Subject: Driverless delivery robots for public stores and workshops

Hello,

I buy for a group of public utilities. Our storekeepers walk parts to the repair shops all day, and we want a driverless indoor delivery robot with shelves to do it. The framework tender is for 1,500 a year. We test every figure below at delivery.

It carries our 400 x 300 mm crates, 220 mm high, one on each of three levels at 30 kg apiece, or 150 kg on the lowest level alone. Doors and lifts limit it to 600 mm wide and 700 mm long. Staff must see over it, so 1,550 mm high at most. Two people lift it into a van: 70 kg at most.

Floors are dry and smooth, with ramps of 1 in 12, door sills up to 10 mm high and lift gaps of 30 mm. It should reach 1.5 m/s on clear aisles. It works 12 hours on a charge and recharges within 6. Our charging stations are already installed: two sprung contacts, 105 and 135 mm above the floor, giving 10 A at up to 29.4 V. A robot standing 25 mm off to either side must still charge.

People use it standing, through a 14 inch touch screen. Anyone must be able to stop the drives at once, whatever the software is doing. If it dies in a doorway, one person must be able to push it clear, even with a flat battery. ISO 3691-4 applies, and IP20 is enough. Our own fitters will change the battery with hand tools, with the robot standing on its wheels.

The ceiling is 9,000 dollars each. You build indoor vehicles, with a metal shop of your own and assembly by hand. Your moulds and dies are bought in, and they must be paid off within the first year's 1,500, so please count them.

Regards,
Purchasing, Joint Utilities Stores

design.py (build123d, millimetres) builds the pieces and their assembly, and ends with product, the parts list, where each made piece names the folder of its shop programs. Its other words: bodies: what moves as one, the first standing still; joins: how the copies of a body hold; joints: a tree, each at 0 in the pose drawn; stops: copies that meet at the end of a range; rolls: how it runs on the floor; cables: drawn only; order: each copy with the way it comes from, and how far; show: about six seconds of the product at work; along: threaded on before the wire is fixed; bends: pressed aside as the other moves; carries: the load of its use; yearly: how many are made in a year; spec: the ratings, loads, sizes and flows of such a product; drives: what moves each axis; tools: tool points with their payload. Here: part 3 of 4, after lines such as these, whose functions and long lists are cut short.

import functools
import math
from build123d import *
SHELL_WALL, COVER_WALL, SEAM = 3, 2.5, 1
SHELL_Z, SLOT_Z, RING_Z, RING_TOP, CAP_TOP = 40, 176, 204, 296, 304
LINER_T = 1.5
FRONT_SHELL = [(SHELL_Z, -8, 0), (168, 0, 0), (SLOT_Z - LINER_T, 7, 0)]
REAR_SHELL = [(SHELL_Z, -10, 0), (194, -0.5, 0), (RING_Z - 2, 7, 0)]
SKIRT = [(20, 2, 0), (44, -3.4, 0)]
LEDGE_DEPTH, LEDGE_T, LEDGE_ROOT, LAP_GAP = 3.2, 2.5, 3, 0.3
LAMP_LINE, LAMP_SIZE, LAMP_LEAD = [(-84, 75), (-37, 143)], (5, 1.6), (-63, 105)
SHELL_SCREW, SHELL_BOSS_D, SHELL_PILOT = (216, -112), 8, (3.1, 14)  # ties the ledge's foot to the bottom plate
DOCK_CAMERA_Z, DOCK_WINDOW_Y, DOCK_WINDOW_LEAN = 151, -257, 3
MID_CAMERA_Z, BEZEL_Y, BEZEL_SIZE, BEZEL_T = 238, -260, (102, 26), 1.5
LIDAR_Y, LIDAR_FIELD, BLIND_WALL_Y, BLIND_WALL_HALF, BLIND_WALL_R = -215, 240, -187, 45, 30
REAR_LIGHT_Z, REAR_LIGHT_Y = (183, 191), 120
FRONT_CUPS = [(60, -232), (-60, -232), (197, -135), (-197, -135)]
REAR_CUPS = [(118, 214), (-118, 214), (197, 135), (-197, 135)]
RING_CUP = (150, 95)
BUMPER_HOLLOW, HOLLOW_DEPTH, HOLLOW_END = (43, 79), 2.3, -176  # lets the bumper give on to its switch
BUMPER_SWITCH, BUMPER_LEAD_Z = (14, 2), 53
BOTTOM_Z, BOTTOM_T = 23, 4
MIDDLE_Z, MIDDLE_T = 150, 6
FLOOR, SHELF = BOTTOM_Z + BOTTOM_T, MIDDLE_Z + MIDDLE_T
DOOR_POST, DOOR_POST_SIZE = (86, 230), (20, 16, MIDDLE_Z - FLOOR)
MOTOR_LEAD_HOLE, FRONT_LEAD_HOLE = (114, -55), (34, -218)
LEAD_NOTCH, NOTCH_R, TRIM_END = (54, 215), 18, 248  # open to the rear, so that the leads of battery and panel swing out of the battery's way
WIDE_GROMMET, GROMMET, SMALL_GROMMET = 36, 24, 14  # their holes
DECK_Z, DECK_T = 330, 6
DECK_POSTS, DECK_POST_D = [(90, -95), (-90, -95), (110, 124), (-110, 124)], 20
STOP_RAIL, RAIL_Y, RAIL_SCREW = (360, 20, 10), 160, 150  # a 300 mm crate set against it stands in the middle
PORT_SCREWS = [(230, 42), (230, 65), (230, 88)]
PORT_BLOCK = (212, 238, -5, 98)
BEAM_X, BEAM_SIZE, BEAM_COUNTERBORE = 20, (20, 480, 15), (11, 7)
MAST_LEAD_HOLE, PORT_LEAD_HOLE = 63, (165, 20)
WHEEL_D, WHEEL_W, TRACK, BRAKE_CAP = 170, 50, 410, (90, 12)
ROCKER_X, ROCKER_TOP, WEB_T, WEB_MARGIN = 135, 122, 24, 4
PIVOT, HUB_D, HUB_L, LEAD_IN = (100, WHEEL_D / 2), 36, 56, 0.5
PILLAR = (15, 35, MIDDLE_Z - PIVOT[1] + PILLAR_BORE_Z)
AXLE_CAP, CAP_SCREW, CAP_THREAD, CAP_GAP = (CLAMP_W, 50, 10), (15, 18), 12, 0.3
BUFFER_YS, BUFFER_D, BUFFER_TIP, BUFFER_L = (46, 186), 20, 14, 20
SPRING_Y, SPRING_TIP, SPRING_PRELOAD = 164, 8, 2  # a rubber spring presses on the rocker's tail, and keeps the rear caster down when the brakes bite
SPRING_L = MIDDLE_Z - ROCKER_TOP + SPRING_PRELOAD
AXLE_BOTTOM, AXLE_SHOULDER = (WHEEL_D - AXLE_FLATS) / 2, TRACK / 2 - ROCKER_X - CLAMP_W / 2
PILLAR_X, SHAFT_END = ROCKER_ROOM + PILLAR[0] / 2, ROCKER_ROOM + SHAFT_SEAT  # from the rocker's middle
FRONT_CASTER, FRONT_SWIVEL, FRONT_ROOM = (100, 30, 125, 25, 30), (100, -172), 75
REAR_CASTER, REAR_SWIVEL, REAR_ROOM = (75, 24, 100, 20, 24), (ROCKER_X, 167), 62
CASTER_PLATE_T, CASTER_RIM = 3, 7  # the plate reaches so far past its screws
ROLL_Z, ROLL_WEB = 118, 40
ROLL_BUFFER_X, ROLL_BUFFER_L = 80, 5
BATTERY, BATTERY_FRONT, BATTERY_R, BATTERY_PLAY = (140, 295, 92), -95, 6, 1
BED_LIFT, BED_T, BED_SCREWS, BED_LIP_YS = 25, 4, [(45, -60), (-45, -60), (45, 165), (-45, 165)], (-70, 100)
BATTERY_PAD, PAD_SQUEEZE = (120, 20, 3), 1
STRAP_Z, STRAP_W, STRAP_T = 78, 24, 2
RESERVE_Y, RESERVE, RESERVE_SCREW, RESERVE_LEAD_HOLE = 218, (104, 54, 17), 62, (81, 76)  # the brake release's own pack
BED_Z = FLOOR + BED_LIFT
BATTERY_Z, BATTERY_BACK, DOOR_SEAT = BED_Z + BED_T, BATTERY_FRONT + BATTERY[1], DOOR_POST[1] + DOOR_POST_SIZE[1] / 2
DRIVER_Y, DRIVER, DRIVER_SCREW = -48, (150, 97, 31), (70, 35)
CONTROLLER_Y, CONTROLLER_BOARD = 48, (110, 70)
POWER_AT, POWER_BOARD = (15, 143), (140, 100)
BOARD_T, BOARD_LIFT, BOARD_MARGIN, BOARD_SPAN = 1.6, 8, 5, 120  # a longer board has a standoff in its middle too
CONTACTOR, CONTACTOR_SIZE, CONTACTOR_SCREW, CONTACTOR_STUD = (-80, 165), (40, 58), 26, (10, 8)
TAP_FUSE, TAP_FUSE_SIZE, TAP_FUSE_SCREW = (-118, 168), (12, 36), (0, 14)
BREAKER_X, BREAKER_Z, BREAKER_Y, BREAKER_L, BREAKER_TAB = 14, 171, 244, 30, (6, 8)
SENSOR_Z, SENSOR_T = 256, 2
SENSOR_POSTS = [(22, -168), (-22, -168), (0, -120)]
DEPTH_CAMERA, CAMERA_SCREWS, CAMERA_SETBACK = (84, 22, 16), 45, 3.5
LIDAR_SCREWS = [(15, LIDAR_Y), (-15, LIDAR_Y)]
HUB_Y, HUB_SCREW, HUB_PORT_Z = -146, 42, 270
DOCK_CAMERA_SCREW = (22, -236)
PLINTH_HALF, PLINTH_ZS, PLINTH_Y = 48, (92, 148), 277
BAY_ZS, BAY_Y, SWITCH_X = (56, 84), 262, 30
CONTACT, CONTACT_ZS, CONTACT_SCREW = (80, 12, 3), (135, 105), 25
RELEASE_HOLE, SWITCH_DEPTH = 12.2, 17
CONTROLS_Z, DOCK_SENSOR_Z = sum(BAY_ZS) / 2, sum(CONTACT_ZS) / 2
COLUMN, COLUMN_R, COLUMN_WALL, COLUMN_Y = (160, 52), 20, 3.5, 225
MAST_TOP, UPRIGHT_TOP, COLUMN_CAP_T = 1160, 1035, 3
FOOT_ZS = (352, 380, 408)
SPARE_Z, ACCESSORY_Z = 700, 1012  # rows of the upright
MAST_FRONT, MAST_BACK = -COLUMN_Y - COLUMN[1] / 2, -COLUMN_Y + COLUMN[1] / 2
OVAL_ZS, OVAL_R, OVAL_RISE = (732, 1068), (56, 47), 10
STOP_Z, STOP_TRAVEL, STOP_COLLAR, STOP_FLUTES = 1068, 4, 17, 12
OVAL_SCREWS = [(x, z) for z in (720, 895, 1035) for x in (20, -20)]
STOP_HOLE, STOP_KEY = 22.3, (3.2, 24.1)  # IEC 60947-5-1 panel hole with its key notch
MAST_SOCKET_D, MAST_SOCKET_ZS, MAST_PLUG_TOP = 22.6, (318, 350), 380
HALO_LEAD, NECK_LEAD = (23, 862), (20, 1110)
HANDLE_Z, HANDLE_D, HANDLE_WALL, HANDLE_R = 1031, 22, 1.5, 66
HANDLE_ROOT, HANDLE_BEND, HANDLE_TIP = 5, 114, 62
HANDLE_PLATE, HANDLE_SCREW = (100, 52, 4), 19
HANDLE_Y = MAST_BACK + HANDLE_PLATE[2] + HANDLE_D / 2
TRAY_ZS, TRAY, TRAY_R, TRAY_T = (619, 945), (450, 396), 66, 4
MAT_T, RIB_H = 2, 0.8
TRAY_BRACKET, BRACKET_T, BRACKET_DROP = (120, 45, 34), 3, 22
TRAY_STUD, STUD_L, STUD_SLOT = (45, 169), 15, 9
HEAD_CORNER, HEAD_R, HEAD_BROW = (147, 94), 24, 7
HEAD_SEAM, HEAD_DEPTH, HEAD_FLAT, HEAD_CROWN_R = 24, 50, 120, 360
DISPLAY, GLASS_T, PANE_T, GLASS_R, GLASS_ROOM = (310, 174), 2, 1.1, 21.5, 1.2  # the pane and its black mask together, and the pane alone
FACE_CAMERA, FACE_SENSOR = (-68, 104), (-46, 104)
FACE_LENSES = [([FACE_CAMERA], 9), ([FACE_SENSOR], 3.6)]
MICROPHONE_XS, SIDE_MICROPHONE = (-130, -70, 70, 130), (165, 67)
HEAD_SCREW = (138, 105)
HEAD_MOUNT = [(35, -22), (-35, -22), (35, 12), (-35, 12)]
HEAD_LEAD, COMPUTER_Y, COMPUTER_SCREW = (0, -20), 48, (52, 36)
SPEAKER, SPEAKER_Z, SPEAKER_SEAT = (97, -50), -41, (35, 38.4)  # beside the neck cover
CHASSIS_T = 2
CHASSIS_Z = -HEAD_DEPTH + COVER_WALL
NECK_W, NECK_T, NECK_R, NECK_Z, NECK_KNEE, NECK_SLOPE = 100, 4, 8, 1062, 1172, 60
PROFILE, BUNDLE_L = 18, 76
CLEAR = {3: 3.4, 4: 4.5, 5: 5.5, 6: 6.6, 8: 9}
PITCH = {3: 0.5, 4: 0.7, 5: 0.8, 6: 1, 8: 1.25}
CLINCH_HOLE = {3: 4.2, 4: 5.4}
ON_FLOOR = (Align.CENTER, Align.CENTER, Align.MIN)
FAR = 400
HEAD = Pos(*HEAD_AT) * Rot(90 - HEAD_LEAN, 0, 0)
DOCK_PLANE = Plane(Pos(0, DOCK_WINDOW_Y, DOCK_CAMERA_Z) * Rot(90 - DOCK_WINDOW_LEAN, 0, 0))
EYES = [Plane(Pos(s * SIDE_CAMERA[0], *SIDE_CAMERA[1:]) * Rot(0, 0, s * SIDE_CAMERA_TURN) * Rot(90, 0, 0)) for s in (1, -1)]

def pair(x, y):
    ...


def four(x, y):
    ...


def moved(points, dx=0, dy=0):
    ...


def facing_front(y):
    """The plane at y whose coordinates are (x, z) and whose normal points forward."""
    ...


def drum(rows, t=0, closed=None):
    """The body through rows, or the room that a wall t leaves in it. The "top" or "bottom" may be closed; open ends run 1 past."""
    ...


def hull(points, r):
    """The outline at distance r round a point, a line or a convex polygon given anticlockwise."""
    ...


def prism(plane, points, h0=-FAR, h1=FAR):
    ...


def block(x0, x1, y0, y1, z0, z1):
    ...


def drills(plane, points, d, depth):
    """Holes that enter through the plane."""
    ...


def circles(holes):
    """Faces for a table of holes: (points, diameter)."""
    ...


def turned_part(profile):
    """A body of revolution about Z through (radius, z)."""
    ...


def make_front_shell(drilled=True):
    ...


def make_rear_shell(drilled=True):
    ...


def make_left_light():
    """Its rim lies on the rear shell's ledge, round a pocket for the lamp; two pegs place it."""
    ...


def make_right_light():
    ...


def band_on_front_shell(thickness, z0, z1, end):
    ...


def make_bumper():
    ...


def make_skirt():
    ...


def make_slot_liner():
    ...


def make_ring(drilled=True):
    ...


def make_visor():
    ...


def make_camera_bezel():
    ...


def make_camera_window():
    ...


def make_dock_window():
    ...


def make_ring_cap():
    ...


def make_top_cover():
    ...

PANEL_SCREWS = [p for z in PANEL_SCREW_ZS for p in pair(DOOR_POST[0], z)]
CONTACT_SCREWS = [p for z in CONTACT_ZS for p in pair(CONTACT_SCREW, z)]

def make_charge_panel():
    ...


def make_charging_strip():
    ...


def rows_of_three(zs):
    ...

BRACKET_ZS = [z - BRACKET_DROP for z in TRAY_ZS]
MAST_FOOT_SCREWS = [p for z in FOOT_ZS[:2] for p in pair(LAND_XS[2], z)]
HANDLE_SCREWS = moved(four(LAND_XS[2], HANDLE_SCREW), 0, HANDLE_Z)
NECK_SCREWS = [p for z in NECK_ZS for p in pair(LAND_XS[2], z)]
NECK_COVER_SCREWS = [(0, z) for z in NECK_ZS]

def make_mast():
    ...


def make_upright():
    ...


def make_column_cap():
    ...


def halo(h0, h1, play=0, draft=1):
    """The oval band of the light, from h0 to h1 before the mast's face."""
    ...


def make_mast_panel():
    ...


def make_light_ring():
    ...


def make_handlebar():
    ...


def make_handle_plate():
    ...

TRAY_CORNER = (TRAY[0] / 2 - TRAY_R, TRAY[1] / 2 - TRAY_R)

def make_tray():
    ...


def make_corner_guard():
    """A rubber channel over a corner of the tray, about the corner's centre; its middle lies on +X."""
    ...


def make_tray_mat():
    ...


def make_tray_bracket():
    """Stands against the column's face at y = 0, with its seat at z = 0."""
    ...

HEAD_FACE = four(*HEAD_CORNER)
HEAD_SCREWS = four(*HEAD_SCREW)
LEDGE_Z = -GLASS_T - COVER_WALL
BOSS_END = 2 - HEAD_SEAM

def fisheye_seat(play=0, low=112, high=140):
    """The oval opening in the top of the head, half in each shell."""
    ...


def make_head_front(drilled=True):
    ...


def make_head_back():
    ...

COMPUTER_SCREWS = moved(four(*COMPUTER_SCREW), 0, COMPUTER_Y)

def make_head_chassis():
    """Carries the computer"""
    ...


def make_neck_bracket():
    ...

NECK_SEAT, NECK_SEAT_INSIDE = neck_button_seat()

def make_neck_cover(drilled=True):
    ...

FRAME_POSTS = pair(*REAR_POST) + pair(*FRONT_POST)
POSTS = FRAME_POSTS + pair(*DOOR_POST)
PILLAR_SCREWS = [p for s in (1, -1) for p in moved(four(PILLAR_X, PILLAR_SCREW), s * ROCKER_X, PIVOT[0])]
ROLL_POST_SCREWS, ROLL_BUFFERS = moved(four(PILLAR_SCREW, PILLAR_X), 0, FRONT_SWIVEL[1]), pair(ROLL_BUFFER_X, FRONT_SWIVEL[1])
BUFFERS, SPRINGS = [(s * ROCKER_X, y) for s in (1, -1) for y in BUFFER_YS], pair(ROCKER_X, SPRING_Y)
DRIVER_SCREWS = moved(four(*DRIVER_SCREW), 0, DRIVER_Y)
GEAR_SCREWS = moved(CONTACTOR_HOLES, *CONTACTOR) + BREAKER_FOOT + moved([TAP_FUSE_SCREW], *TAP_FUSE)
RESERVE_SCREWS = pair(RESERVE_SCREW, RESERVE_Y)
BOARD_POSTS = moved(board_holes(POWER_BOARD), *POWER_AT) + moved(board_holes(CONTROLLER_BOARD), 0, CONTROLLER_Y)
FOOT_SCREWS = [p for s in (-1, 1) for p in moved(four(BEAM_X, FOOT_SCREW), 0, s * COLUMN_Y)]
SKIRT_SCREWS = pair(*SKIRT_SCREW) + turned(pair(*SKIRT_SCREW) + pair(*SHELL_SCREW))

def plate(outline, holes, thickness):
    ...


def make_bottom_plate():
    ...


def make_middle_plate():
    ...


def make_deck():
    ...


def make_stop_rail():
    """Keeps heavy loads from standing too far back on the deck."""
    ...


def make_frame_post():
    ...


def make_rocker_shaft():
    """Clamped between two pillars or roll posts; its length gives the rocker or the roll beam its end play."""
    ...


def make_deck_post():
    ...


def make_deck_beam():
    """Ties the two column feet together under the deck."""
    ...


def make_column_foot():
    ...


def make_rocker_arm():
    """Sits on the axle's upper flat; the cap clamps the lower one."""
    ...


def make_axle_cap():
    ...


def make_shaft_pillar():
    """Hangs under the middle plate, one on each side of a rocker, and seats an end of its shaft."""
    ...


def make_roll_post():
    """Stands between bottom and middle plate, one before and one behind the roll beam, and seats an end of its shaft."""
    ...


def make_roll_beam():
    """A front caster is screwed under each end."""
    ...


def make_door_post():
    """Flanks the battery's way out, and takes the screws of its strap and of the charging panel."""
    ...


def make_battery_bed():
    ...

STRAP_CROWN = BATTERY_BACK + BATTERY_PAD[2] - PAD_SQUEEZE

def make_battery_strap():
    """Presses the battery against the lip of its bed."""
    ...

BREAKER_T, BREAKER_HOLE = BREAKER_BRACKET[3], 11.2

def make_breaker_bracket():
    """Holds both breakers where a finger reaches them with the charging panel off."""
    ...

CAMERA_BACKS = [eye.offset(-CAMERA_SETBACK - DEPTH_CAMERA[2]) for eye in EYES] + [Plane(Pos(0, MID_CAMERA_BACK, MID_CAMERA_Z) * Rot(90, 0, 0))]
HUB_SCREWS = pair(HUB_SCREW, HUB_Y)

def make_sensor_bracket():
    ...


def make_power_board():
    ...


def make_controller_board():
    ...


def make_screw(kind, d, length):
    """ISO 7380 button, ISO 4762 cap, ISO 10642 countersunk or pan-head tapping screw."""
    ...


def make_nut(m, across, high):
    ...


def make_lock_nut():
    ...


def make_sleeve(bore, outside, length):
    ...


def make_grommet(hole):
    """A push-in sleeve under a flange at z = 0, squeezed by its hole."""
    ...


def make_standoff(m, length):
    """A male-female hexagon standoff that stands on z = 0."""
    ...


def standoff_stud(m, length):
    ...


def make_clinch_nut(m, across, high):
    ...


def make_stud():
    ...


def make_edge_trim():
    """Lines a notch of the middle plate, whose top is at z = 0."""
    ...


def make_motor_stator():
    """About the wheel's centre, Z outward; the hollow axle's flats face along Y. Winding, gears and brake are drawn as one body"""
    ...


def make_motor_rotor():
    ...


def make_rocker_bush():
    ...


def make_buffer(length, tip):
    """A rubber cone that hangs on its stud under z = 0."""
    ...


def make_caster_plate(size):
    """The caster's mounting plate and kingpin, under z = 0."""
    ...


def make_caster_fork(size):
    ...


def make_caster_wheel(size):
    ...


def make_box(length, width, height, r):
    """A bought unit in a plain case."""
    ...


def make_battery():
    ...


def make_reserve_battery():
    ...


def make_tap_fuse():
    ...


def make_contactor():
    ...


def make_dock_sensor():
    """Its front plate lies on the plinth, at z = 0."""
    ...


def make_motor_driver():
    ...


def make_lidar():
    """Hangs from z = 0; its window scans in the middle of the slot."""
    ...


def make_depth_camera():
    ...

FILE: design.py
@functools.cache
def make_dock_camera():
    x, y = DOCK_CAMERA_SCREW
    with BuildPart() as camera:
        add(block(-14, 14, y - 10, y + 7, DOCK_CAMERA_Z - 12, SHELF + 7))
        add(Pos(0, y, SHELF) * plate(Face(hull(four(x + 2, 4), 3)), [(pair(x, 0), CLEAR[3])], 2))
        add(drills(facing_front(y - 16), [(0, DOCK_CAMERA_Z)], 12, 6))
    return camera.part


@functools.cache
def make_usb_hub():
    with BuildPart() as hub:
        add(plate(Face(hull(four(HUB_SCREW + 3, 10), 3)), [(pair(HUB_SCREW, 0), CLEAR[3])], 2))
        add(make_box(2 * HUB_SCREW - 12, 26, 20, 2))
    return hub.part


@functools.cache
def make_port_block():
    x0, x1, y0, y1 = PORT_BLOCK
    z0, z1 = CAP_TOP + COVER_WALL + 1, DECK_Z - DECK_T
    with BuildPart() as ports:
        add(block(x0, x1, y0, y1, z0, z1))
        add([block(x1 - 4, x1, y, y + w, z0 + 3, z1 - 4) for y, w in ((y0 + 8, 16), (y0 + 30, 26), (y0 + 62, 32))], mode=Mode.SUBTRACT)
        add(drills(Plane.XY.offset(z1), PORT_SCREWS, 3, 7), mode=Mode.SUBTRACT)
    return ports.part


def side_lamp(side):
    """A flexible LED strip on the rear shell's ledge, behind a side light."""
    width, t = LAMP_SIZE
    with BuildPart() as lamp:
        extrude(Plane.YZ * Face(hull(LAMP_LINE, width / 2)), FAR, dir=(side, 0, 0))
        add(drum(FRONT_SHELL[:2], LEDGE_DEPTH - t), mode=Mode.INTERSECT)
        add(drum(FRONT_SHELL[:2], LEDGE_DEPTH), mode=Mode.SUBTRACT)
    return lamp.part


@functools.cache
def make_rear_lamp():
    with BuildPart() as lamp:
        add(block(-FAR, FAR, REAR_LIGHT_Y, FAR, *REAR_LIGHT_Z))
        add(drum(REAR_SHELL[:2], -2.5), mode=Mode.INTERSECT)
        add(drum(REAR_SHELL[:2]), mode=Mode.SUBTRACT)
    return lamp.part


@functools.cache
def make_bumper_switch():
    with BuildPart() as strip:
        add(band_on_front_shell(BUMPER_SWITCH[1], BUMPER_LEAD_Z - BUMPER_SWITCH[0] / 2, BUMPER_LEAD_Z + BUMPER_SWITCH[0] / 2, HOLLOW_END - 2))
        add(drum(FRONT_SHELL[:2]), mode=Mode.SUBTRACT)
    return strip.part


@functools.cache
def make_halo_lamp():
    with BuildPart() as lamp:
        add(halo(0, 2, 0, 0))
    return lamp.part

@functools.cache
def make_rocker_switch():
    with BuildPart() as switch:
        add([block(-9.5, 9.5, -6.35, 6.35, -11, 0), block(-10.5, 10.5, -7.5, 7.5, 0, 2), block(-3.9, 3.9, -2.4, 2.4, -SWITCH_DEPTH, -11)])
        add(prism(Plane.XZ, [(-8.3, 2), (8.3, 2), (8.3, 5), (-8.3, 3)], -5, 5))
    return switch.part


@functools.cache
def make_release_button():
    """Its collar lies on the panel, at z = 0, and stands above the cap, so that a knock does not press it."""
    return turned_part([(0, -SWITCH_DEPTH), (5, -SWITCH_DEPTH), (5, -10), (6, -10), (6, 0), (7.5, 0), (7.5, 2), (6.5, 3), (5, 3), (5, 1), (4.5, 1), (4.5, 2.5), (0, 2.5)])


@functools.cache
def make_charge_socket():
    return turned_part([(0, -16), (8, -16), (8, 0), (9.5, 0), (9.5, 2), (7.5, 2), (7.5, 4), (6, 4), (6, -6), (0, -6)])


@functools.cache
def make_breaker():
    """Comes through its bracket from behind; its shoulder is at z = 0."""
    with BuildPart() as breaker:
        add(block(-7.5, 7.5, -11, 11, -BREAKER_L, 0))
        add([block(-2, 2, y - 4, y + 4, -BREAKER_L - BREAKER_TAB[1], -BREAKER_L) for y in (BREAKER_TAB[0], -BREAKER_TAB[0])])  # screw terminals
        add(turned_part([(0, 0), (5.5, 0), (5.5, 6), (3.5, 6), (3.5, 7.5), (0, 7.5)]))
    return breaker.part


@functools.cache
def make_stop_switch():
    """The stop button's collar and threaded barrel, with a lug for the key notch; the panel's face is at z = 0."""
    tail = [(0, -18), (7.4, -18), (8, -17), (8, -15), (7.5, -15), (7.5, -13), (8, -13), (8, -12), (11, -12), (11, 0)]
    with BuildPart() as switch:
        add(turned_part(tail + [(20, 0), (20, 9), (18, STOP_COLLAR - 2), (16, STOP_COLLAR), (6.05, STOP_COLLAR), (6.05, -2), (8, -2), (8, -10), (0, -10)]))
        add(block(0.1 - STOP_KEY[0] / 2, STOP_KEY[0] / 2 - 0.1, 10, STOP_KEY[1] - STOP_HOLE / 2 - 0.2, 0.3 - COVER_WALL, 0))
    return switch.part


@functools.cache
def make_stop_contacts():
    """Clips on to the barrel's tail once the nut is tight."""
    return turned_part([(0, -38), (10.5, -38), (10.5, -20), (9, -20), (9, -13.2), (8.05, -13.2), (7.55, -14.4), (7.55, -14.95), (8.05, -14.95), (8.05, -18), (0, -18)])


@functools.cache
def make_mast_socket():
    """The base's half of the mast's keyed plug, which the deck's grommet grips."""
    (low, high), r = MAST_SOCKET_ZS, MAST_SOCKET_D / 2
    return turned_part([(0, low), (r, low), (r, high - 12), (9, high - 11), (9, high), (0, high)])


@functools.cache
def make_mast_plug():
    high, r = MAST_SOCKET_ZS[1], MAST_SOCKET_D / 2
    return turned_part([(0, high), (9, high), (9, high - 8), (r, high - 8), (r, MAST_PLUG_TOP), (0, MAST_PLUG_TOP)])


@functools.cache
def make_stop_button():
    z = STOP_COLLAR + STOP_TRAVEL
    with BuildPart() as button:
        add(turned_part([(0, -5), (7.9, -5), (7.9, -2), (6, -2), (6, z), (12, z), (14, z + 2), (14, z + 8), (12, z + 10), (0, z + 11)]))
        with Locations((0, 0, z)), PolarLocations(15, STOP_FLUTES):
            Cylinder(1.8, 11, align=ON_FLOOR, mode=Mode.SUBTRACT)
    return button.part


@functools.cache
def make_tube_plug():
    r, ribs = HANDLE_D / 2, HANDLE_D / 2 - HANDLE_WALL + 0.3
    return turned_part([(0, 2), (r - 1, 2), (r, 1), (r, 0), (ribs, 0), (ribs, -10), (ribs - 1.3, -12), (r - 4, -12), (r - 4, 0), (0, 0)])


@functools.cache
def make_cover_glass():
    """One sheet over panel, camera and sensor, with the panel bonded to its back inside the black border. It takes every touch to the ledge of the head front."""
    with BuildPart() as glass:
        extrude(Face(hull(HEAD_FACE, GLASS_R - GLASS_ROOM)), PANE_T, dir=(0, 0, -1))
    return glass.part


@functools.cache
def make_display_mask():
    """The black bed under the glass's border."""
    with BuildPart() as mask:
        with BuildSketch(Plane.XY.offset(-GLASS_T)):
            add(Face(hull(HEAD_FACE, GLASS_R - 0.2)))
            Rectangle(*(size + 2 * GLASS_ROOM for size in DISPLAY), mode=Mode.SUBTRACT)
            add(circles(FACE_LENSES), mode=Mode.SUBTRACT)
        extrude(amount=GLASS_T - PANE_T)
    return mask.part


@functools.cache
def make_display():
    with BuildPart() as display:
        add(prism(Plane.XY, four(DISPLAY[0] / 2, DISPLAY[1] / 2), -GLASS_T, -PANE_T))
        add(prism(Plane.XY, four(DISPLAY[0] / 2 + 5, DISPLAY[1] / 2 + 7), -GLASS_T - 5, -GLASS_T))
    return display.part


@functools.cache
def make_face_camera():
    with BuildPart() as camera:
        add(block(FACE_CAMERA[0] - 9, FACE_SENSOR[0] + 6, FACE_CAMERA[1] - 7, FACE_CAMERA[1] + 7, LEDGE_Z - 5, LEDGE_Z))
        add([lens for at, across in FACE_LENSES for lens in drills(Plane.XY.offset(-PANE_T - 0.3), at, across - 0.1, 4)])
    return camera.part


@functools.cache
def make_fisheye():
    top = HEAD_CORNER[1] + HEAD_BROW + HEAD_R + 1.5
    with BuildPart() as camera:
        add(fisheye_seat(0.05, 112, top - 0.5))
        add(block(-13, 13, 102, 112, -HEAD_SEAM - 9, -HEAD_SEAM + 9))
        add(Solid.make_sphere(9, Plane((0, top - 4.5, -HEAD_SEAM))))
    return camera.part


COMPUTER_Z = CHASSIS_Z + 8
SOCKET_Z = COMPUTER_Z + 5.5


@functools.cache
def make_computer():
    with BuildPart() as computer:
        add(plate(Face(hull(four(68, 41), 3)), [(four(*COMPUTER_SCREW), 3.2)], BOARD_T))
        add(block(-25, 25, -20, 25, BOARD_T, 5))
        add([block(x - 1, x + 1, -20, 25, 5, 14) for x in range(-24, 25, 6)])  # heat sink
        add([block(-44, 44, -44, -34, BOARD_T, 9), block(-40, 40, 34, 42, BOARD_T, 6), block(34, 64, -18, 24, BOARD_T, 6)])  # sockets and radio module
    return computer.part


@functools.cache
def make_speaker():
    return turned_part([(17, 0), (20, 0), (20, 3), (12, 9), (12, 16), (0, 16), (0, 5), (8, 5)])


def profile_stack(columns, rows, length):
    """A bundle of profile offcuts, lying along X."""
    with BuildPart() as bundle:
        with BuildSketch(Plane.YZ):
            with Locations((0, rows * PROFILE / 2)):
                Rectangle(columns * PROFILE - 5, rows * PROFILE - 5)
                with GridLocations(PROFILE, PROFILE, columns, rows):
                    RectangleRounded(PROFILE, PROFILE, 4)
                    RectangleRounded(PROFILE - 4, PROFILE - 4, 2, mode=Mode.SUBTRACT)
        extrude(amount=length / 2, both=True)
    return bundle.part


@functools.cache
def make_short_bundle():
    return profile_stack(4, 4, BUNDLE_L)


@functools.cache
def make_long_bundle():
    return profile_stack(4, 2, 3 * BUNDLE_L + 22)


@functools.cache
def make_single_bundle():
    return profile_stack(1, 2, 3 * BUNDLE_L + 22)


# ---------------------------------------------------------------- where the copies stand

def on(plane, points):
    """Places on a plane, with their Z along its normal: a screw there points into the plane."""
    return [plane.location * Pos(*p) for p in points]


def above(z, points):
    return on(Plane.XY.offset(z), points)


def below(z, points):
    return [Pos(x, y, z) * Rot(180, 0, 0) for x, y in points]


def before(y, points):
    return on(facing_front(y), points)


def behind(y, points):
    return [Pos(x, y, z) * Rot(-90, 0, 0) for x, z in points]


def in_head(places):
    return [HEAD * place for place in places]


SIDES = [Rot(0, 0, 0), Rot(0, 0, 180)]  # left, right; or front, rear
WHEELS = [side * Pos(TRACK / 2, 0, WHEEL_D / 2) * Rot(0, 90, 0) * Rot(0, 0, 90) for side in SIDES]
ROCKERS = [Pos(s * ROCKER_X, 0, 0) for s in (1, -1)]
ROLL_PIVOT = Pos(0, FRONT_SWIVEL[1], ROLL_Z) * Rot(0, 0, 90)
PIVOTS = [rocker * Pos(0, *PIVOT) for rocker in ROCKERS] + [ROLL_PIVOT]  # each with its X along the shaft
BUSHES = [pivot * Pos(s * HUB_L / 2, 0) * Rot(0, 90 * s, 0) for pivot in PIVOTS for s in (1, -1)]
SHAFTS = [pivot * Pos(-SHAFT_END, 0) * Rot(0, 90, 0) for pivot in PIVOTS]
PILLARS = [rocker * Pos(0, PIVOT[0], MIDDLE_Z - PILLAR[2]) * side * Pos(PILLAR_X, 0) for rocker in ROCKERS for side in SIDES]
ROLL_POSTS = [ROLL_PIVOT * side * Pos(PILLAR_X, 0, FLOOR - ROLL_Z) for side in SIDES]
SHAFT_SCREWS = [pivot * side * Pos(PILLAR_X + PILLAR[0] / 2, 0) * Rot(0, 90, 0) for pivot in PIVOTS for side in SIDES]
CAP_SCREWS = [rocker * place for rocker in ROCKERS for place in below(AXLE_BOTTOM - AXLE_CAP[2], four(*CAP_SCREW))]
CASTERS = [(name, size, at) for name, size, swivel in (("Front", FRONT_CASTER, FRONT_SWIVEL), ("Rear", REAR_CASTER, REAR_SWIVEL)) for at in pair(*swivel)]
FRONT_SEATS, REAR_SEATS = above(FRONT_CASTER[2], pair(*FRONT_SWIVEL)), above(REAR_CASTER[2], pair(*REAR_SWIVEL))
CASTER_AXLES = [Pos(x, y + size[3], size[0] / 2) * Rot(0, 90, 0) for _, size, (x, y) in CASTERS]
CASTER_SCREWS = [place for _, size, at in CASTERS for place in below(size[2] - CASTER_PLATE_T, moved(four(size[4], size[4]), *at))]
RELEASE_BUTTONS = behind(BAY_Y, [(-SWITCH_X, CONTROLS_Z)]) + [NECK_SEAT.location]
RELEASE_NUTS = before(BAY_Y - COVER_WALL, [(-SWITCH_X, CONTROLS_Z)]) + [NECK_SEAT_INSIDE.location * Rot(180, 0, 0)]
BREAKERS = behind(BREAKER_Y, pair(BREAKER_X, BREAKER_Z))
BOARD_Z = SHELF + BOARD_LIFT
COVER_POST = CAP_TOP - SHELF - SHELL_WALL
OVAL_FACE = MAST_FRONT - OVAL_RISE
CAMERA_WINDOWS = [eye.location for eye in EYES] + before(BEZEL_Y - BEZEL_T - 0.1, [(0, MID_CAMERA_Z)])
GROMMETS = above(DECK_Z, [(MAST_LEAD_HOLE, -COLUMN_Y)]) + behind(MAST_BACK + NECK_T, [NECK_LEAD]) + in_head(below(-HEAD_DEPTH - NECK_T, [HEAD_LEAD]))
CAMERA_SCREW_PLACES = [place * Rot(180, 0, 0) for back in CAMERA_BACKS for place in on(back.offset(-SENSOR_T), pair(CAMERA_SCREWS / 2, 0))]
TRAY_BRACKETS = [side * Pos(0, MAST_BACK, z) for z in TRAY_ZS for side in SIDES]
BRACKET_SCREWS = [side * place for z in BRACKET_ZS for side in SIDES for place in behind(MAST_BACK + BRACKET_T, rows_of_three([z]))]
GUARDS = [Pos(x, y, z) * Rot(0, 0, 45 + 90 * k) for z in TRAY_ZS for k, (x, y) in enumerate(four(*TRAY_CORNER))]
MAT_TOPS = [z + TRAY_T + MAT_T + RIB_H for z in TRAY_ZS]
SHORT_BUNDLES = [Pos(x, y0 + k * step, z) for z, y0, step in ((DECK_Z, -106, 92), (MAT_TOPS[0], -96, 82)) for x in (152, 52) for k in range(3)]
LONG_BUNDLES = [Pos(0, y, MAT_TOPS[1]) for y in (-112, -36, 40, 116)]


if __name__ == "__main__":
    assembly = Compound(children=[
        Pos(0, 0, BOTTOM_Z) * make_bottom_plate(),  # Bottom plate-1
        Pos(0, 0, MIDDLE_Z) * make_middle_plate(),  # Middle plate-1
        *[p * make_frame_post() for p in above(FLOOR, FRAME_POSTS)],  # Frame post
        *[p * make_door_post() for p in above(FLOOR, pair(*DOOR_POST))],  # Door post
        *[p * make_deck_post() for p in above(SHELF, DECK_POSTS)],  # Deck post
        *[p * make_screw("button", 8, 16) for p in below(BOTTOM_Z, POSTS) + below(MIDDLE_Z, DECK_POSTS) + above(SHELF, POSTS)],  # Post screw
        *[p * make_shaft_pillar() for p in PILLARS],  # Shaft pillar
        *[p * make_screw("button", 6, 16) for p in above(SHELF, PILLAR_SCREWS + ROLL_POST_SCREWS) + below(BOTTOM_Z, ROLL_POST_SCREWS)],  # Pillar screw
        *[p * make_rocker_shaft() for p in SHAFTS],  # Rocker shaft
        *[p * make_rocker_arm() for p in ROCKERS],  # Rocker arm
        *[p * make_rocker_bush() for p in BUSHES],  # Rocker bush
        *[p * make_screw("button", 8, 20) for p in SHAFT_SCREWS],  # Shaft screw
        *[p * make_motor_stator() for p in WHEELS],  # Motor stator
        *[p * make_motor_rotor() for p in WHEELS],  # Motor wheel
        *[p * Pos(0, 0, AXLE_BOTTOM - AXLE_CAP[2]) * make_axle_cap() for p in ROCKERS],  # Axle cap
        *[p * make_screw("cap", 6, 20) for p in CAP_SCREWS],  # Axle screw
        *[p * make_buffer(BUFFER_L, BUFFER_TIP) for p in above(MIDDLE_Z, BUFFERS)],  # Bump buffer
        *[p * make_buffer(SPRING_L, SPRING_TIP) for p in above(MIDDLE_Z, SPRINGS)],  # Rubber spring
        *[p * make_roll_post() for p in ROLL_POSTS],  # Roll post
        Pos(0, FRONT_SWIVEL[1]) * make_roll_beam(),  # Roll beam-1
        *[p * make_buffer(ROLL_BUFFER_L, BUFFER_TIP) for p in above(MIDDLE_Z, ROLL_BUFFERS)],  # Roll buffer
        *[p * make_caster_plate(FRONT_CASTER) for p in FRONT_SEATS],  # Front caster plate
        *[p * make_caster_fork(FRONT_CASTER) for p in FRONT_SEATS],  # Front caster fork
        *[p * make_caster_wheel(FRONT_CASTER) for p in CASTER_AXLES[:2]],  # Front caster wheel
        *[p * make_caster_plate(REAR_CASTER) for p in REAR_SEATS],  # Rear caster plate
        *[p * make_caster_fork(REAR_CASTER) for p in REAR_SEATS],  # Rear caster fork
        *[p * make_caster_wheel(REAR_CASTER) for p in CASTER_AXLES[2:]],  # Rear caster wheel
        *[p * make_screw("button", 6, 12) for p in CASTER_SCREWS],  # Caster screw
        *[p * make_standoff(4, BED_LIFT) for p in above(FLOOR, BED_SCREWS)],  # Bed standoff
        Pos(0, 0, BED_Z) * make_battery_bed(),  # Battery bed-1
        *[p * make_screw("countersunk", 4, 12) for p in above(BATTERY_Z, BED_SCREWS)],  # Bed screw
        Pos(0, BATTERY_FRONT + BATTERY[1] / 2, BATTERY_Z) * make_battery(),  # Battery-1
        *[p * make_box(*BATTERY_PAD, 2) for p in before(STRAP_CROWN, [(0, STRAP_Z)])],  # Battery pad
        Pos(0, RESERVE_Y, FLOOR) * make_reserve_battery(),  # Reserve battery-1
        *[p * make_screw("button", 4, 6) for p in above(FLOOR + 2, RESERVE_SCREWS)],  # Reserve screw
        Pos(0, 0, STRAP_Z) * make_battery_strap(),  # Battery strap-1
        *[p * make_screw("button", 4, 10) for p in behind(DOOR_SEAT + STRAP_T, pair(DOOR_POST[0], STRAP_Z))],  # Strap screw
        Pos() * make_charge_panel(),  # Charge panel-1
        *[p * make_screw("button", 4, 10) for p in behind(DOOR_SEAT + COVER_WALL, PANEL_SCREWS)],  # Panel screw
        *[p * make_charging_strip() for p in behind(PLINTH_Y, [(0, z) for z in CONTACT_ZS])],  # Charging strip
        *[p * make_screw("countersunk", 3, 12) for p in behind(PLINTH_Y + CONTACT[2], CONTACT_SCREWS)],  # Strip screw
        *[p * make_nut(3, 5.5, 2.4) for p in before(PLINTH_Y - COVER_WALL, CONTACT_SCREWS)],  # Strip nut
        *[p * make_dock_sensor() for p in behind(PLINTH_Y, [(0, DOCK_SENSOR_Z)])],  # Dock sensor
        *[p * Rot(0, 0, 90) * make_rocker_switch() for p in behind(BAY_Y, [(SWITCH_X, CONTROLS_Z)])],  # Power switch
        *[p * make_release_button() for p in RELEASE_BUTTONS],  # Brake release switch
        *[p * make_nut(12, 14, 2) for p in RELEASE_NUTS],  # Release nut
        *[p * make_charge_socket() for p in behind(BAY_Y, [(0, CONTROLS_Z)])],  # Charging socket
        *[p * make_nut(16, 19, 3) for p in before(BAY_Y - COVER_WALL, [(0, CONTROLS_Z)])],  # Socket nut
        Pos() * make_breaker_bracket(),  # Breaker bracket-1
        BREAKERS[0] * make_breaker(),  # Board breaker-1
        BREAKERS[1] * make_breaker(),  # Breaker-1
        *[p * Pos(0, 0, BREAKER_T) * make_nut(11, 14, 2.5) for p in BREAKERS],  # Breaker nut
        Pos(*CONTACTOR, SHELF) * make_contactor(),  # Contactor-1
        Pos(*TAP_FUSE, SHELF) * make_tap_fuse(),  # Tap fuse-1
        *[p * make_screw("button", 4, 8) for p in above(SHELF + 2, GEAR_SCREWS)],  # Switchgear screw
        Pos(0, DRIVER_Y, SHELF) * make_motor_driver(),  # Motor driver-1
        *[p * make_screw("button", 4, 8) for p in above(SHELF + 3, DRIVER_SCREWS + REAR_CUPS + FRONT_CUPS)],  # Shelf screw
        *[p * make_standoff(3, BOARD_LIFT) for p in above(SHELF, BOARD_POSTS)],  # Board standoff
        Pos(*POWER_AT, BOARD_Z) * make_power_board(),  # Power board-1
        Pos(0, CONTROLLER_Y, BOARD_Z) * make_controller_board(),  # Controller board-1
        *[p * make_screw("button", 3, 6) for p in above(BOARD_Z + BOARD_T, BOARD_POSTS)],  # Board screw
        Pos() * make_dock_camera(),  # Infrared camera-1
        *[p * make_standoff(4, SENSOR_Z - SHELF) for p in above(SHELF, SENSOR_POSTS)],  # Sensor standoff
        Pos() * make_sensor_bracket(),  # Sensor bracket-1
        *[p * make_clinch_nut(3, 6.3, 1.5) for p in below(SENSOR_Z, HUB_SCREWS)],  # Hub nut
        Pos(0, LIDAR_Y, SENSOR_Z) * make_lidar(),  # Lidar-1
        *[back.location * make_depth_camera() for back in CAMERA_BACKS],  # Depth camera
        Pos(0, HUB_Y, SENSOR_Z + SENSOR_T) * make_usb_hub(),  # USB hub-1
        *[p * make_screw("button", 3, 6) for p in above(SHELF + 2, pair(*DOCK_CAMERA_SCREW)) + CAMERA_SCREW_PLACES + above(SENSOR_Z + SENSOR_T, LIDAR_SCREWS) + above(SENSOR_Z + SENSOR_T + 2, HUB_SCREWS)],  # Sensor screw
        *[p * make_screw("button", 4, 8) for p in above(SENSOR_Z + SENSOR_T, SENSOR_POSTS) + above(CAP_TOP + COVER_WALL, four(*RING_CUP))],  # Standoff screw
        *[side * make_skirt() for side in SIDES],  # Skirt
        *[p * make_screw("button", 4, 8) for p in below(SKIRT[0][0], SKIRT_SCREWS)],  # Skirt screw
        Pos() * make_rear_shell(),  # Rear shell-1
        *[p * make_screw("tapping", 3.9, 19) for p in below(SKIRT[0][0], pair(*SHELL_SCREW))],  # Shell screw
        Pos() * make_rear_lamp(),  # Rear lamp-1
        Pos() * make_front_shell(),  # Front shell-1
        Pos() * make_left_light(),  # Left light-1
        Pos() * make_right_light(),  # Right light-1
        Pos() * side_lamp(1),  # Left lamp-1
        Pos() * side_lamp(-1),  # Right lamp-1
        Pos() * make_bumper_switch(),  # Bumper switch-1
        Pos() * make_bumper(),  # Bumper-1
        DOCK_PLANE.location * make_dock_window(),  # Dock window-1
        Pos(0, 0, SLOT_Z - LINER_T) * make_slot_liner(),  # Slot liner-1
        Pos() * make_ring(),  # Ring-1
        Pos() * make_visor(),  # Visor-1
        *[p * make_camera_window() for p in CAMERA_WINDOWS],  # Camera window
        Pos() * make_camera_bezel(),  # Camera bezel-1
        *[p * make_standoff(4, COVER_POST) for p in above(SHELF + SHELL_WALL, four(*RING_CUP))],  # Cover standoff
        Pos() * make_ring_cap(),  # Ring cap-1
        Pos() * make_top_cover(),  # Top cover-1
        Pos(0, 0, DECK_Z - DECK_T) * make_deck(),  # Deck-1
        *[p * make_screw("countersunk", 6, 16) for p in above(DECK_Z, DECK_POSTS)],  # Deck screw
        Pos(0, RAIL_Y, DECK_Z) * make_stop_rail(),  # Stop rail-1
        *[p * make_screw("button", 6, 16) for p in above(DECK_Z + STOP_RAIL[2], pair(RAIL_SCREW, RAIL_Y))],  # Rail screw
        *[p * make_deck_beam() for p in above(DECK_Z - DECK_T - BEAM_SIZE[2], pair(BEAM_X, 0))],  # Deck beam
        *[Pos(0, y, DECK_Z) * make_column_foot() for y in (-COLUMN_Y, COLUMN_Y)],  # Column foot
        *[p * make_screw("cap", 6, 25) for p in below(DECK_Z - DECK_T - BEAM_SIZE[2] + BEAM_COUNTERBORE[1], FOOT_SCREWS)],  # Beam screw
        Pos() * make_port_block(),  # Port block-1
        *[p * make_screw("countersunk", 3, 10) for p in above(DECK_Z, PORT_SCREWS)],  # Port screw
        Pos(0, -COLUMN_Y, DECK_Z) * make_mast(),  # Mast-1
        Pos(0, COLUMN_Y, DECK_Z) * make_upright(),  # Upright-1
        *[Pos(0, y, z) * make_column_cap() for y, z in ((-COLUMN_Y, MAST_TOP), (COLUMN_Y, UPRIGHT_TOP))],  # Column cap
        *[p * make_screw("button", 5, 16) for p in before(MAST_FRONT, MAST_FOOT_SCREWS) + before(-MAST_BACK, rows_of_three(FOOT_ZS))],  # Column screw
        *[p * make_screw("button", 5, 6) for p in before(-MAST_BACK, rows_of_three([SPARE_Z, ACCESSORY_Z])) + behind(MAST_BACK, rows_of_three([SPARE_Z]))],  # Blanking screw
        Pos() * make_halo_lamp(),  # Halo lamp-1
        Pos() * make_mast_panel(),  # Mast panel-1
        Pos() * make_light_ring(),  # Light ring-1
        *[p * make_screw("tapping", 2.9, 9.5) for p in behind(MAST_FRONT + COLUMN_WALL, OVAL_SCREWS)],  # Mast panel screw
        *[p * make_stop_switch() for p in before(OVAL_FACE, [(0, STOP_Z)])],  # Stop switch
        *[p * make_stop_button() for p in before(OVAL_FACE, [(0, STOP_Z)])],  # Stop button
        *[p * make_nut(22, 27, 4) for p in behind(OVAL_FACE + COVER_WALL, [(0, STOP_Z)])],  # Stop nut
        *[p * make_stop_contacts() for p in before(OVAL_FACE, [(0, STOP_Z)])],  # Stop contacts
        Pos(MAST_LEAD_HOLE, -COLUMN_Y) * make_mast_socket(),  # Mast socket-1
        Pos(MAST_LEAD_HOLE, -COLUMN_Y) * make_mast_plug(),  # Mast plug-1
        *[p * make_tray_bracket() for p in TRAY_BRACKETS],  # Tray bracket
        *[p * make_screw("button", 5, 10) for p in BRACKET_SCREWS],  # Tray bracket screw
        *[Pos(0, 0, z) * make_tray() for z in TRAY_ZS],  # Tray
        *[p * make_stud() for z in TRAY_ZS for p in below(z + TRAY_T, four(*TRAY_STUD))],  # Tray stud
        *[p * make_lock_nut() for z in TRAY_ZS for p in below(z - BRACKET_T, four(*TRAY_STUD))],  # Tray nut
        *[p * make_corner_guard() for p in GUARDS],  # Corner guard
        *[Pos(0, 0, z + TRAY_T) * make_tray_mat() for z in TRAY_ZS],  # Tray mat
        *[p * make_handle_plate() for p in behind(MAST_BACK, [(0, HANDLE_Z)])],  # Handle plate
        *[Pos(0, HANDLE_Y, HANDLE_Z) * Rot(0, a, 0) * make_handlebar() for a in (0, 180)],  # Handlebar
        *[Pos(s * HANDLE_TIP, HANDLE_Y - 2 * HANDLE_R, HANDLE_Z) * Rot(0, -90 * s, 0) * make_tube_plug() for s in (1, -1)],  # Handle plug
        *[p * make_screw("button", 5, 12) for p in behind(MAST_BACK + HANDLE_PLATE[2], HANDLE_SCREWS) + behind(MAST_BACK + NECK_T + COVER_WALL, NECK_COVER_SCREWS)],  # Mast screw
        Pos() * make_neck_bracket(),  # Neck bracket-1
        *[p * make_screw("button", 5, 12) for p in behind(MAST_BACK + NECK_T, NECK_SCREWS)],  # Neck screw
        Pos() * make_neck_cover(),  # Neck cover-1
        HEAD * make_head_back(),  # Head back-1
        HEAD * Pos(0, 0, CHASSIS_Z) * make_head_chassis(),  # Head chassis-1
        *[p * make_clinch_nut(4, 7.9, 2) for p in in_head(above(CHASSIS_Z + CHASSIS_T, HEAD_MOUNT))],  # Chassis nut
        *[p * make_sleeve(3, CLINCH_HOLE[3], COMPUTER_Z - CHASSIS_Z) for p in in_head(above(CHASSIS_Z, COMPUTER_SCREWS))],  # Chassis standoff
        *[p * make_screw("button", 4, 12) for p in in_head(below(-HEAD_DEPTH - NECK_T, HEAD_MOUNT))],  # Head mount screw
        HEAD * Pos(0, COMPUTER_Y, COMPUTER_Z) * make_computer(),  # Computer-1

        *[p * make_screw("button", 3, 6) for p in in_head(above(COMPUTER_Z + BOARD_T, COMPUTER_SCREWS))],  # Computer screw
        HEAD * Pos(*SPEAKER, SPEAKER_Z) * make_speaker(),  # Speaker-1
        HEAD * make_head_front(),  # Head front-1
        HEAD * make_cover_glass(),  # Cover glass-1
        HEAD * make_display_mask(),  # Display mask-1
        HEAD * make_display(),  # Display-1
        HEAD * make_face_camera(),  # Face camera-1
        HEAD * make_fisheye(),  # Fisheye camera-1
        *[p * make_box(266, 12, 2, 1) for p in in_head(below(LEDGE_Z, [(0, -HEAD_SCREW[1])]))],  # Microphone array
        *[p * make_box(6, 14, 1.5, 1) for p in in_head(below(LEDGE_Z, pair(*SIDE_MICROPHONE)))],  # Side microphone
        *[p * make_box(44, 12, 0.6, 1) for p in in_head(below(LEDGE_Z, pair(105, HEAD_SCREW[1])))],  # Antenna
        *[p * make_screw("tapping", 2.9, 9.5) for p in in_head(below(BOSS_END - COVER_WALL, HEAD_SCREWS))],  # Head screw
        *[p * make_grommet(WIDE_GROMMET) for p in above(SHELF, pair(*MOTOR_LEAD_HOLE))],  # Wide grommet
        *[p * make_edge_trim() for p in above(SHELF, pair(*LEAD_NOTCH))],  # Edge trim
        *[p * make_grommet(SMALL_GROMMET) for p in above(SHELF, [FRONT_LEAD_HOLE, RESERVE_LEAD_HOLE])],  # Small grommet
        *[p * make_grommet(GROMMET) for p in GROMMETS],  # Grommet
        *[p * make_short_bundle() for p in SHORT_BUNDLES],  # Short bundle
        *[p * make_long_bundle() for p in LONG_BUNDLES],  # Long bundle
        Pos(160, 12, MAT_TOPS[1]) * Rot(0, 0, 90) * make_single_bundle(),  # Loose profile-1
    ])


# ---------------------------------------------------------------- the product

GREY, DARK, BLACK = "#70747a", "#34363a", "#1b1c1e"
UP, DOWN, FRONT, BACK, LEFT, RIGHT = [0, 0, 1], [0, 0, -1], [0, -1, 0], [0, 1, 0], [1, 0, 0], [-1, 0, 0]
FACE_WAY, NAPE_WAY = list(Plane(HEAD).z_dir), list(-Plane(HEAD).z_dir)


def copies(name, first, last=None):
    """Copies first to last of a piece, or its first so many."""
    return [f"{name}-{k}" for k in (range(first, last + 1) if last else range(1, first + 1))]


def made(name, material, finish, **more):
    return {name: {"folder": name.lower().replace(" ", "_"), "material": material, "finish": finish, **more}}


def bought(name, what, finish=None, material=None, grams=None, **more):
    given = {"finish": finish, "material": material, "grams": grams}
    return {name: {"bought": what, **{k: v for k, v in given.items() if v}, **more}}


def thread(male, d, start, end, pitch=None):
    return {"male": male, "d": d, "pitch": pitch or PITCH[d], "from": list(start), "to": list(end)}


def standoff(name, m, length, grams):
    threads = [thread(True, m, (0, 0, 0), (0, 0, -standoff_stud(m, length))), thread(False, m, (0, 0, length), (0, 0, length - min(length - 2, 10)))]
    return bought(name, f"hexagon standoff M{m} x {length:g}, male-female", "zinc steel", "steel", grams, threads=threads)


def panel_nut(name, m, high, finish, material):
    return bought(name, f"panel nut M{m} x 1", finish, material, threads=[thread(False, m, (0, 0, 0), (0, 0, high), 1)])


def put(names, way=None, travel=None, **more):
    step = {"put": [names] if isinstance(names, str) else names, **more}
    return {**step, "from": way, "travel": travel} if way else step


def group(name, *steps):
    return {"group": name, "steps": list(steps)}


HUB_MOTOR = "geared brushless hub motor 170 mm, 9:1, 24 V 500 W, 20 N m, spring-applied brake 15 N m that holds off from 12 V, Hall sensors and encoder, IP65"
FRONT_CASTER_NAME = "swivel castor 100 mm, polyurethane, plate 74 x 74, 100 kg"
REAR_CASTER_NAME = "swivel castor 75 mm, polyurethane, plate 62 x 62, 70 kg"
STOP_NAME = "emergency stop button 22 mm, twist release"
DISPLAY_NAME = "touch display module 14 inch 1080p with bonded cover glass, 12 V 6 W"
BLACK_STEEL = "blackened steel"

PIECES = {
    **made("Bottom plate", "mild steel S235", "zinc steel"),
    **made("Middle plate", "aluminium 6061-T6", "aluminium"),
    **made("Deck", "aluminium 6061-T6", f"{DARK} paint"),
    **made("Stop rail", "aluminium 6061-T6", "aluminium"),
    **made("Frame post", "free-cutting steel 11SMnPb30", "zinc steel"),
    **made("Door post", "aluminium 6061-T6", "aluminium"),
    **made("Deck post", "aluminium 6061-T6", "aluminium"),
    **made("Deck beam", "mild steel S235", "zinc steel"),
    **made("Battery strap", "steel DC01", "zinc steel"),
    **made("Battery bed", "aluminium 5052-H32", "aluminium"),
    **made("Rocker arm", "aluminium A356", "aluminium"),
    **made("Rocker shaft", "hardened shaft steel", "steel"),
    **made("Shaft pillar", "aluminium 6061-T6", "aluminium"),
    **made("Axle cap", "structural steel S355", "zinc steel"),
    **made("Roll beam", "aluminium A356", "aluminium"),
    **made("Breaker bracket", "steel DC01", "zinc steel"),
    **made("Charge panel", "PC-ABS V0", "#3d3f44 plastic"),
    **made("Charging strip", "brass C260", "nickel"),
    **made("Power board", "FR4", "green"),
    **made("Controller board", "FR4", "green"),
    **made("Sensor bracket", "steel DC01", "zinc steel"),
    **made("Skirt", "ABS", f"{BLACK} plastic"),
    **made("Rear shell", "ABS", "#3d3f44 plastic"),
    **made("Front shell", "ABS", f"{GREY} plastic"),
    **made("Left light", "PC", "#22e0f0 plastic"),
    **made("Right light", "PC", "#22e0f0 plastic"),
    **made("Bumper", "rubber NBR", f"{DARK} rubber"),
    **made("Dock window", "acrylic", "#25262a plastic"),
    **made("Slot liner", "ABS", f"{BLACK} plastic"),
    **made("Ring", "ABS", f"{GREY} plastic"),
    **made("Visor", "ABS", f"{BLACK} plastic"),
    **made("Camera window", "acrylic", "#3a3c42 plastic"),
    **made("Camera bezel", "ABS", f"{GREY} plastic"),
    **made("Ring cap", "ABS", f"{GREY} plastic"),
    **made("Top cover", "ABS", f"{BLACK} plastic"),
    **made("Column foot", "aluminium 6061-T6", "aluminium"),
    **made("Mast", "aluminium 6063-T6", f"{GREY} paint"),
    **made("Upright", "aluminium 6063-T6", f"{GREY} paint"),
    **made("Column cap", "ABS", f"{GREY} plastic"),
    **made("Mast panel", "ABS", f"{GREY} plastic"),
    **made("Light ring", "acrylic", "#22e0f0 plastic"),
    **made("Tray bracket", "mild steel S235", f"{DARK} paint"),
    **made("Tray", "aluminium 5052-H32", f"{DARK} paint"),
    **made("Corner guard", "rubber NBR", "#55575b rubber"),
    **made("Tray mat", "rubber NBR", f"{DARK} rubber"),
    **made("Handle plate", "mild steel S235", f"{GREY} paint"),
    **made("Handlebar", "mild steel S235", f"{GREY} paint"),
    **made("Neck bracket", "structural steel S355", "zinc steel"),
    **made("Neck cover", "ABS", "#5c5f65 plastic"),
    **made("Head back", "PC-ABS", f"{GREY} plastic"),
    **made("Head front", "PC-ABS", f"{GREY} plastic"),
    **made("Head chassis", "aluminium 5052-H32", "aluminium"),
    **made("Roll post", "aluminium 6061-T6", "aluminium"),
    **bought("Motor stator", HUB_MOTOR, "steel", "steel", 4100),
    **bought("Motor wheel", HUB_MOTOR, "black rubber", "aluminium", 1700),
    **bought("Front caster plate", FRONT_CASTER_NAME, "zinc steel", "steel", 240),
    **bought("Front caster fork", FRONT_CASTER_NAME, "zinc steel", "steel", 260),
    **bought("Front caster wheel", FRONT_CASTER_NAME, "dark grey plastic", "PA6", 240),
    **bought("Rear caster plate", REAR_CASTER_NAME, "zinc steel", "steel", 170),
    **bought("Rear caster fork", REAR_CASTER_NAME, "zinc steel", "steel", 190),
    **bought("Rear caster wheel", REAR_CASTER_NAME, "dark grey plastic", "PA6", 140),
    **bought("Rocker bush", "flanged polymer plain bush 20 x 23 x 21.5", "dark grey plastic", "acetal (POM)", 4),
    **bought("Bump buffer", f"rubber buffer {BUFFER_D} x {BUFFER_L} with M6 stud", "black rubber", "rubber", 18, threads=[thread(True, 6, (0, 0, 0), (0, 0, MIDDLE_T))]),
    **bought("Roll buffer", f"rubber buffer {BUFFER_D} x {ROLL_BUFFER_L} with M6 stud", "black rubber", "rubber", 8, threads=[thread(True, 6, (0, 0, 0), (0, 0, MIDDLE_T))]),
    **bought("Rubber spring", f"conical rubber spring {BUFFER_D} x {SPRING_L} with M6 stud, 15 N/mm", "black rubber", "rubber", 18, threads=[thread(True, 6, (0, 0, 0), (0, 0, MIDDLE_T))]),
    **bought("Battery", "Li-ion battery 25.6 V 50 Ah, 7S10P of 21700 cells, 60 A, 120 A for 10 s, with protection board, thermistor, gauge on CAN, handle and keyed plug", "#1f5fb8 plastic", "ABS", 7000),
    **bought("Reserve battery", "Li-ion reserve pack 25.6 V 0.8 Ah, 7S of 14500 cells, with protection board, thermistor and screw lugs", "#1f5fb8 plastic", "ABS", 170),
    **bought("Battery pad", "self-adhesive foam strip 20 x 3", "black foam", "foam"),
    **bought("Power switch", "SWITCH rocker"),
    **bought("Brake release switch", "momentary push button 12 mm with guard collar, 1 NO, 30 V 2 A", "#f0b020 plastic", "PA6", 5, threads=[thread(True, 12, (0, 0, 0), (0, 0, -10), 1)]),
    **panel_nut("Release nut", 12, 2, "nickel", "brass"),
    **bought("Charging socket", "charging socket GX16, 3 pole, 30 V 10 A", "nickel", "zinc", 14, threads=[thread(True, 16, (0, 0, 0), (0, 0, -9), 1)]),
    **panel_nut("Socket nut", 16, 3, "nickel", "brass"),
    **bought("Dock sensor", "docking sensor with infrared beacon receivers and range finder, CAN, 12 V 0.5 W", "black plastic", "PC", 12),
    **bought("Breaker", "thermal circuit breaker 32 V 50 A, push to reset", "black plastic", "PA6", 28, threads=[thread(True, 11, (0, 0, 0), (0, 0, 6), 1)]),
    **bought("Board breaker", "thermal circuit breaker 32 V 15 A, push to reset", "black plastic", "PA6", 25, threads=[thread(True, 11, (0, 0, 0), (0, 0, 6), 1)]),
    **panel_nut("Breaker nut", 11, 2.5, "nickel", "brass"),
    **bought("Contactor", "sealed DC contactor 100 A, coil 24 V 4 W that holds from 12 V", "black plastic", "PA6", 190),
    **bought("Tap fuse", "screw-down fuse holder with a 1 A 58 V cartridge fuse", "black plastic", "PA6", 9),
    **bought("Motor driver", "two-channel hub servo driver, 24 V, 25 A a channel, 50 A peak, screw terminals, enable and forward-limit inputs, CAN", "black paint", "aluminium", 480),
    **bought("Infrared camera", "infrared docking camera module, USB, 5 V 1 W", "black plastic", "ABS", 25),
    **bought("Lidar", "2D lidar, 240 degrees, USB, 5 V 2.5 W", "black plastic", "PC", 150, threads=[thread(False, 3, (x, 0, 0), (x, 0, -6)) for x, _ in LIDAR_SCREWS]),
    **bought("Depth camera", "stereo depth camera, USB, 5 V 2 W", "black paint", "aluminium", 55, threads=[thread(False, 3, (x, 0, 0), (x, 0, 6)) for x, _ in pair(CAMERA_SCREWS / 2, 0)]),
    **bought("USB hub", "powered USB 3 hub, 7 ports, 5 V 1 W", "black paint", "aluminium", 80),
    **bought("Port block", "expansion socket block, USB and network", "black plastic", "PA6", 45, threads=[thread(False, 3, (*p, DECK_Z - DECK_T), (*p, DECK_Z - DECK_T - 7)) for p in PORT_SCREWS]),
    **bought("Bumper switch", "ribbon contact switch 14 x 2, four-wire, self-adhesive, 24 V", "black rubber", "PVC", 25),
    **bought("Left lamp", "LED strip 12 V 1 W, self-adhesive", "white plastic", "PET", 2),
    **bought("Right lamp", "LED strip 12 V 1 W, self-adhesive", "white plastic", "PET", 2),
    **bought("Rear lamp", "sleeved LED strip 12 V 2 W, self-adhesive", "#3b3f8f plastic", "PVC", 18),
    **bought("Halo lamp", "oval LED board 12 V 3 W, self-adhesive", "white plastic", "FR4", 16),
    **bought("Stop switch", STOP_NAME, "#f0b020 plastic", "PA6", 24, threads=[thread(True, 22, (0, 0, 0), (0, 0, -12), 1)]),
    **bought("Stop button", STOP_NAME, "#e8384a plastic", "PA6", 10),
    **panel_nut("Stop nut", 22, 4, "black plastic", "PA6"),
    **bought("Stop contacts", "clip-on contact block for an emergency stop switch, 2 NC, 24 V 3 A", "black plastic", "PA6", 12),
    **bought("Mast socket", "keyed in-line socket, 19 pole, 30 V 3 A", "black plastic", "PA6", 14),
    **bought("Mast plug", "keyed in-line plug, 19 pole, 30 V 3 A", "black plastic", "PA6", 14),
    **bought("Edge trim", "rubber edge trim for 6 mm plate", "black rubber", "rubber"),
    **bought("Handle plug", "ribbed tube plug 22 x 1.5", f"{GREY} plastic", "TPE", 2),
    **bought("Wide grommet", f"push-in cable grommet for a {WIDE_GROMMET} mm hole", "black rubber", "rubber"),
    **bought("Grommet", f"push-in cable grommet for a {GROMMET} mm hole", "black rubber", "rubber"),
    **bought("Small grommet", f"push-in cable grommet for a {SMALL_GROMMET} mm hole", "black rubber", "rubber"),
    **bought("Computer", "eight-core Android computer with 4G and Wi-Fi, heat sink, 12 V 10 W", "green plastic", "FR4", 190),
    **bought("Speaker", "loudspeaker 40 mm, 4 ohm 3 W", "black paint", "steel", 30),
    **bought("Display", DISPLAY_NAME, "#2b2f4e plastic", "glass", 600),
    **bought("Display mask", DISPLAY_NAME, "#08080a plastic", "PET", 20),
    **bought("Cover glass", DISPLAY_NAME, "clear", "glass", 200),
    **bought("Face camera", "camera module with light sensor, USB, 5 V 0.5 W", "#44464c plastic", "ABS", 5),
    **bought("Fisheye camera", "fisheye camera module, USB, 5 V 1 W", f"{GREY} plastic", "ABS", 18),
    **bought("Microphone array", "microphone array board, four on it and two on leads, USB, 5 V 0.3 W", "green plastic", "FR4", 12),
    **bought("Side microphone", "MEMS microphone board, self-adhesive, 3.3 V", "green plastic", "FR4", 0.3),
    **bought("Antenna", "self-adhesive film antenna, 4G and Wi-Fi", "black plastic", "PET", 1),
    **standoff("Bed standoff", 4, BED_LIFT, 8),
    **standoff("Board standoff", 3, BOARD_LIFT, 2),
    **standoff("Sensor standoff", 4, SENSOR_Z - SHELF, 33),
    **standoff("Cover standoff", 4, COVER_POST, 48),
    # Machine screws have a thread-locking patch, which their names leave out
    **bought("Post screw", "ISO7380 M8x16"),
    **bought("Pillar screw", "ISO7380 M6x16"),
    **bought("Shaft screw", "ISO7380 M8x20"),
    **bought("Axle screw", "ISO4762 M6x20"),
    **bought("Caster screw", "ISO7380 M6x12", lock="thread lock"),
    **bought("Bed screw", "ISO10642 M4x12"),
    **bought("Reserve screw", "ISO7380 M4x6"),
    **bought("Strap screw", "ISO7380 M4x10"),
    **bought("Panel screw", "ISO7380 M4x10", BLACK_STEEL),
    **bought("Switchgear screw", "ISO7380 M4x8"),
    **bought("Strip screw", "ISO10642 M3x12"),
    **bought("Strip nut", "ISO4032 M3"),
    **bought("Shelf screw", "ISO7380 M4x8"),
    **bought("Board screw", "ISO7380 M3x6"),
    **bought("Sensor screw", "ISO7380 M3x6"),
    **bought("Standoff screw", "ISO7380 M4x8"),
    **bought("Skirt screw", "ISO7380 M4x8", BLACK_STEEL),
    **bought("Shell screw", "TAPPING 3.9x19", BLACK_STEEL),
    **bought("Deck screw", "ISO10642 M6x16"),
    **bought("Rail screw", "ISO7380 M6x16", BLACK_STEEL),
    **bought("Beam screw", "ISO4762 M6x25"),
    **bought("Port screw", "ISO10642 M3x10", BLACK_STEEL),
    **bought("Column screw", "ISO7380 M5x16", BLACK_STEEL),
    **bought("Blanking screw", "ISO7380 M5x6", BLACK_STEEL),  # in the lower tray's second place, and in the row for accessories
    **bought("Mast panel screw", "TAPPING 2.9x9.5"),
    **bought("Tray bracket screw", "ISO7380 M5x10", BLACK_STEEL),
    **bought("Tray stud", f"STUD M5x{STUD_L}"),
    **bought("Tray nut", "ISO7040 M5"),
    **bought("Mast screw", "ISO7380 M5x12", BLACK_STEEL),
    **bought("Neck screw", "ISO7380 M5x12"),
    **bought("Hub nut", "CLINCH M3"),
    **bought("Chassis nut", "CLINCH M4"),
    **bought("Chassis standoff", "STANDOFF M3x8"),
    **bought("Head mount screw", "ISO7380 M4x12"),
    **bought("Computer screw", "ISO7380 M3x6"),
    **bought("Head screw", "TAPPING 2.9x9.5"),
    **bought("Short bundle", "cargo: bundle of short aluminium tubes", "aluminium", "aluminium", prop=True),
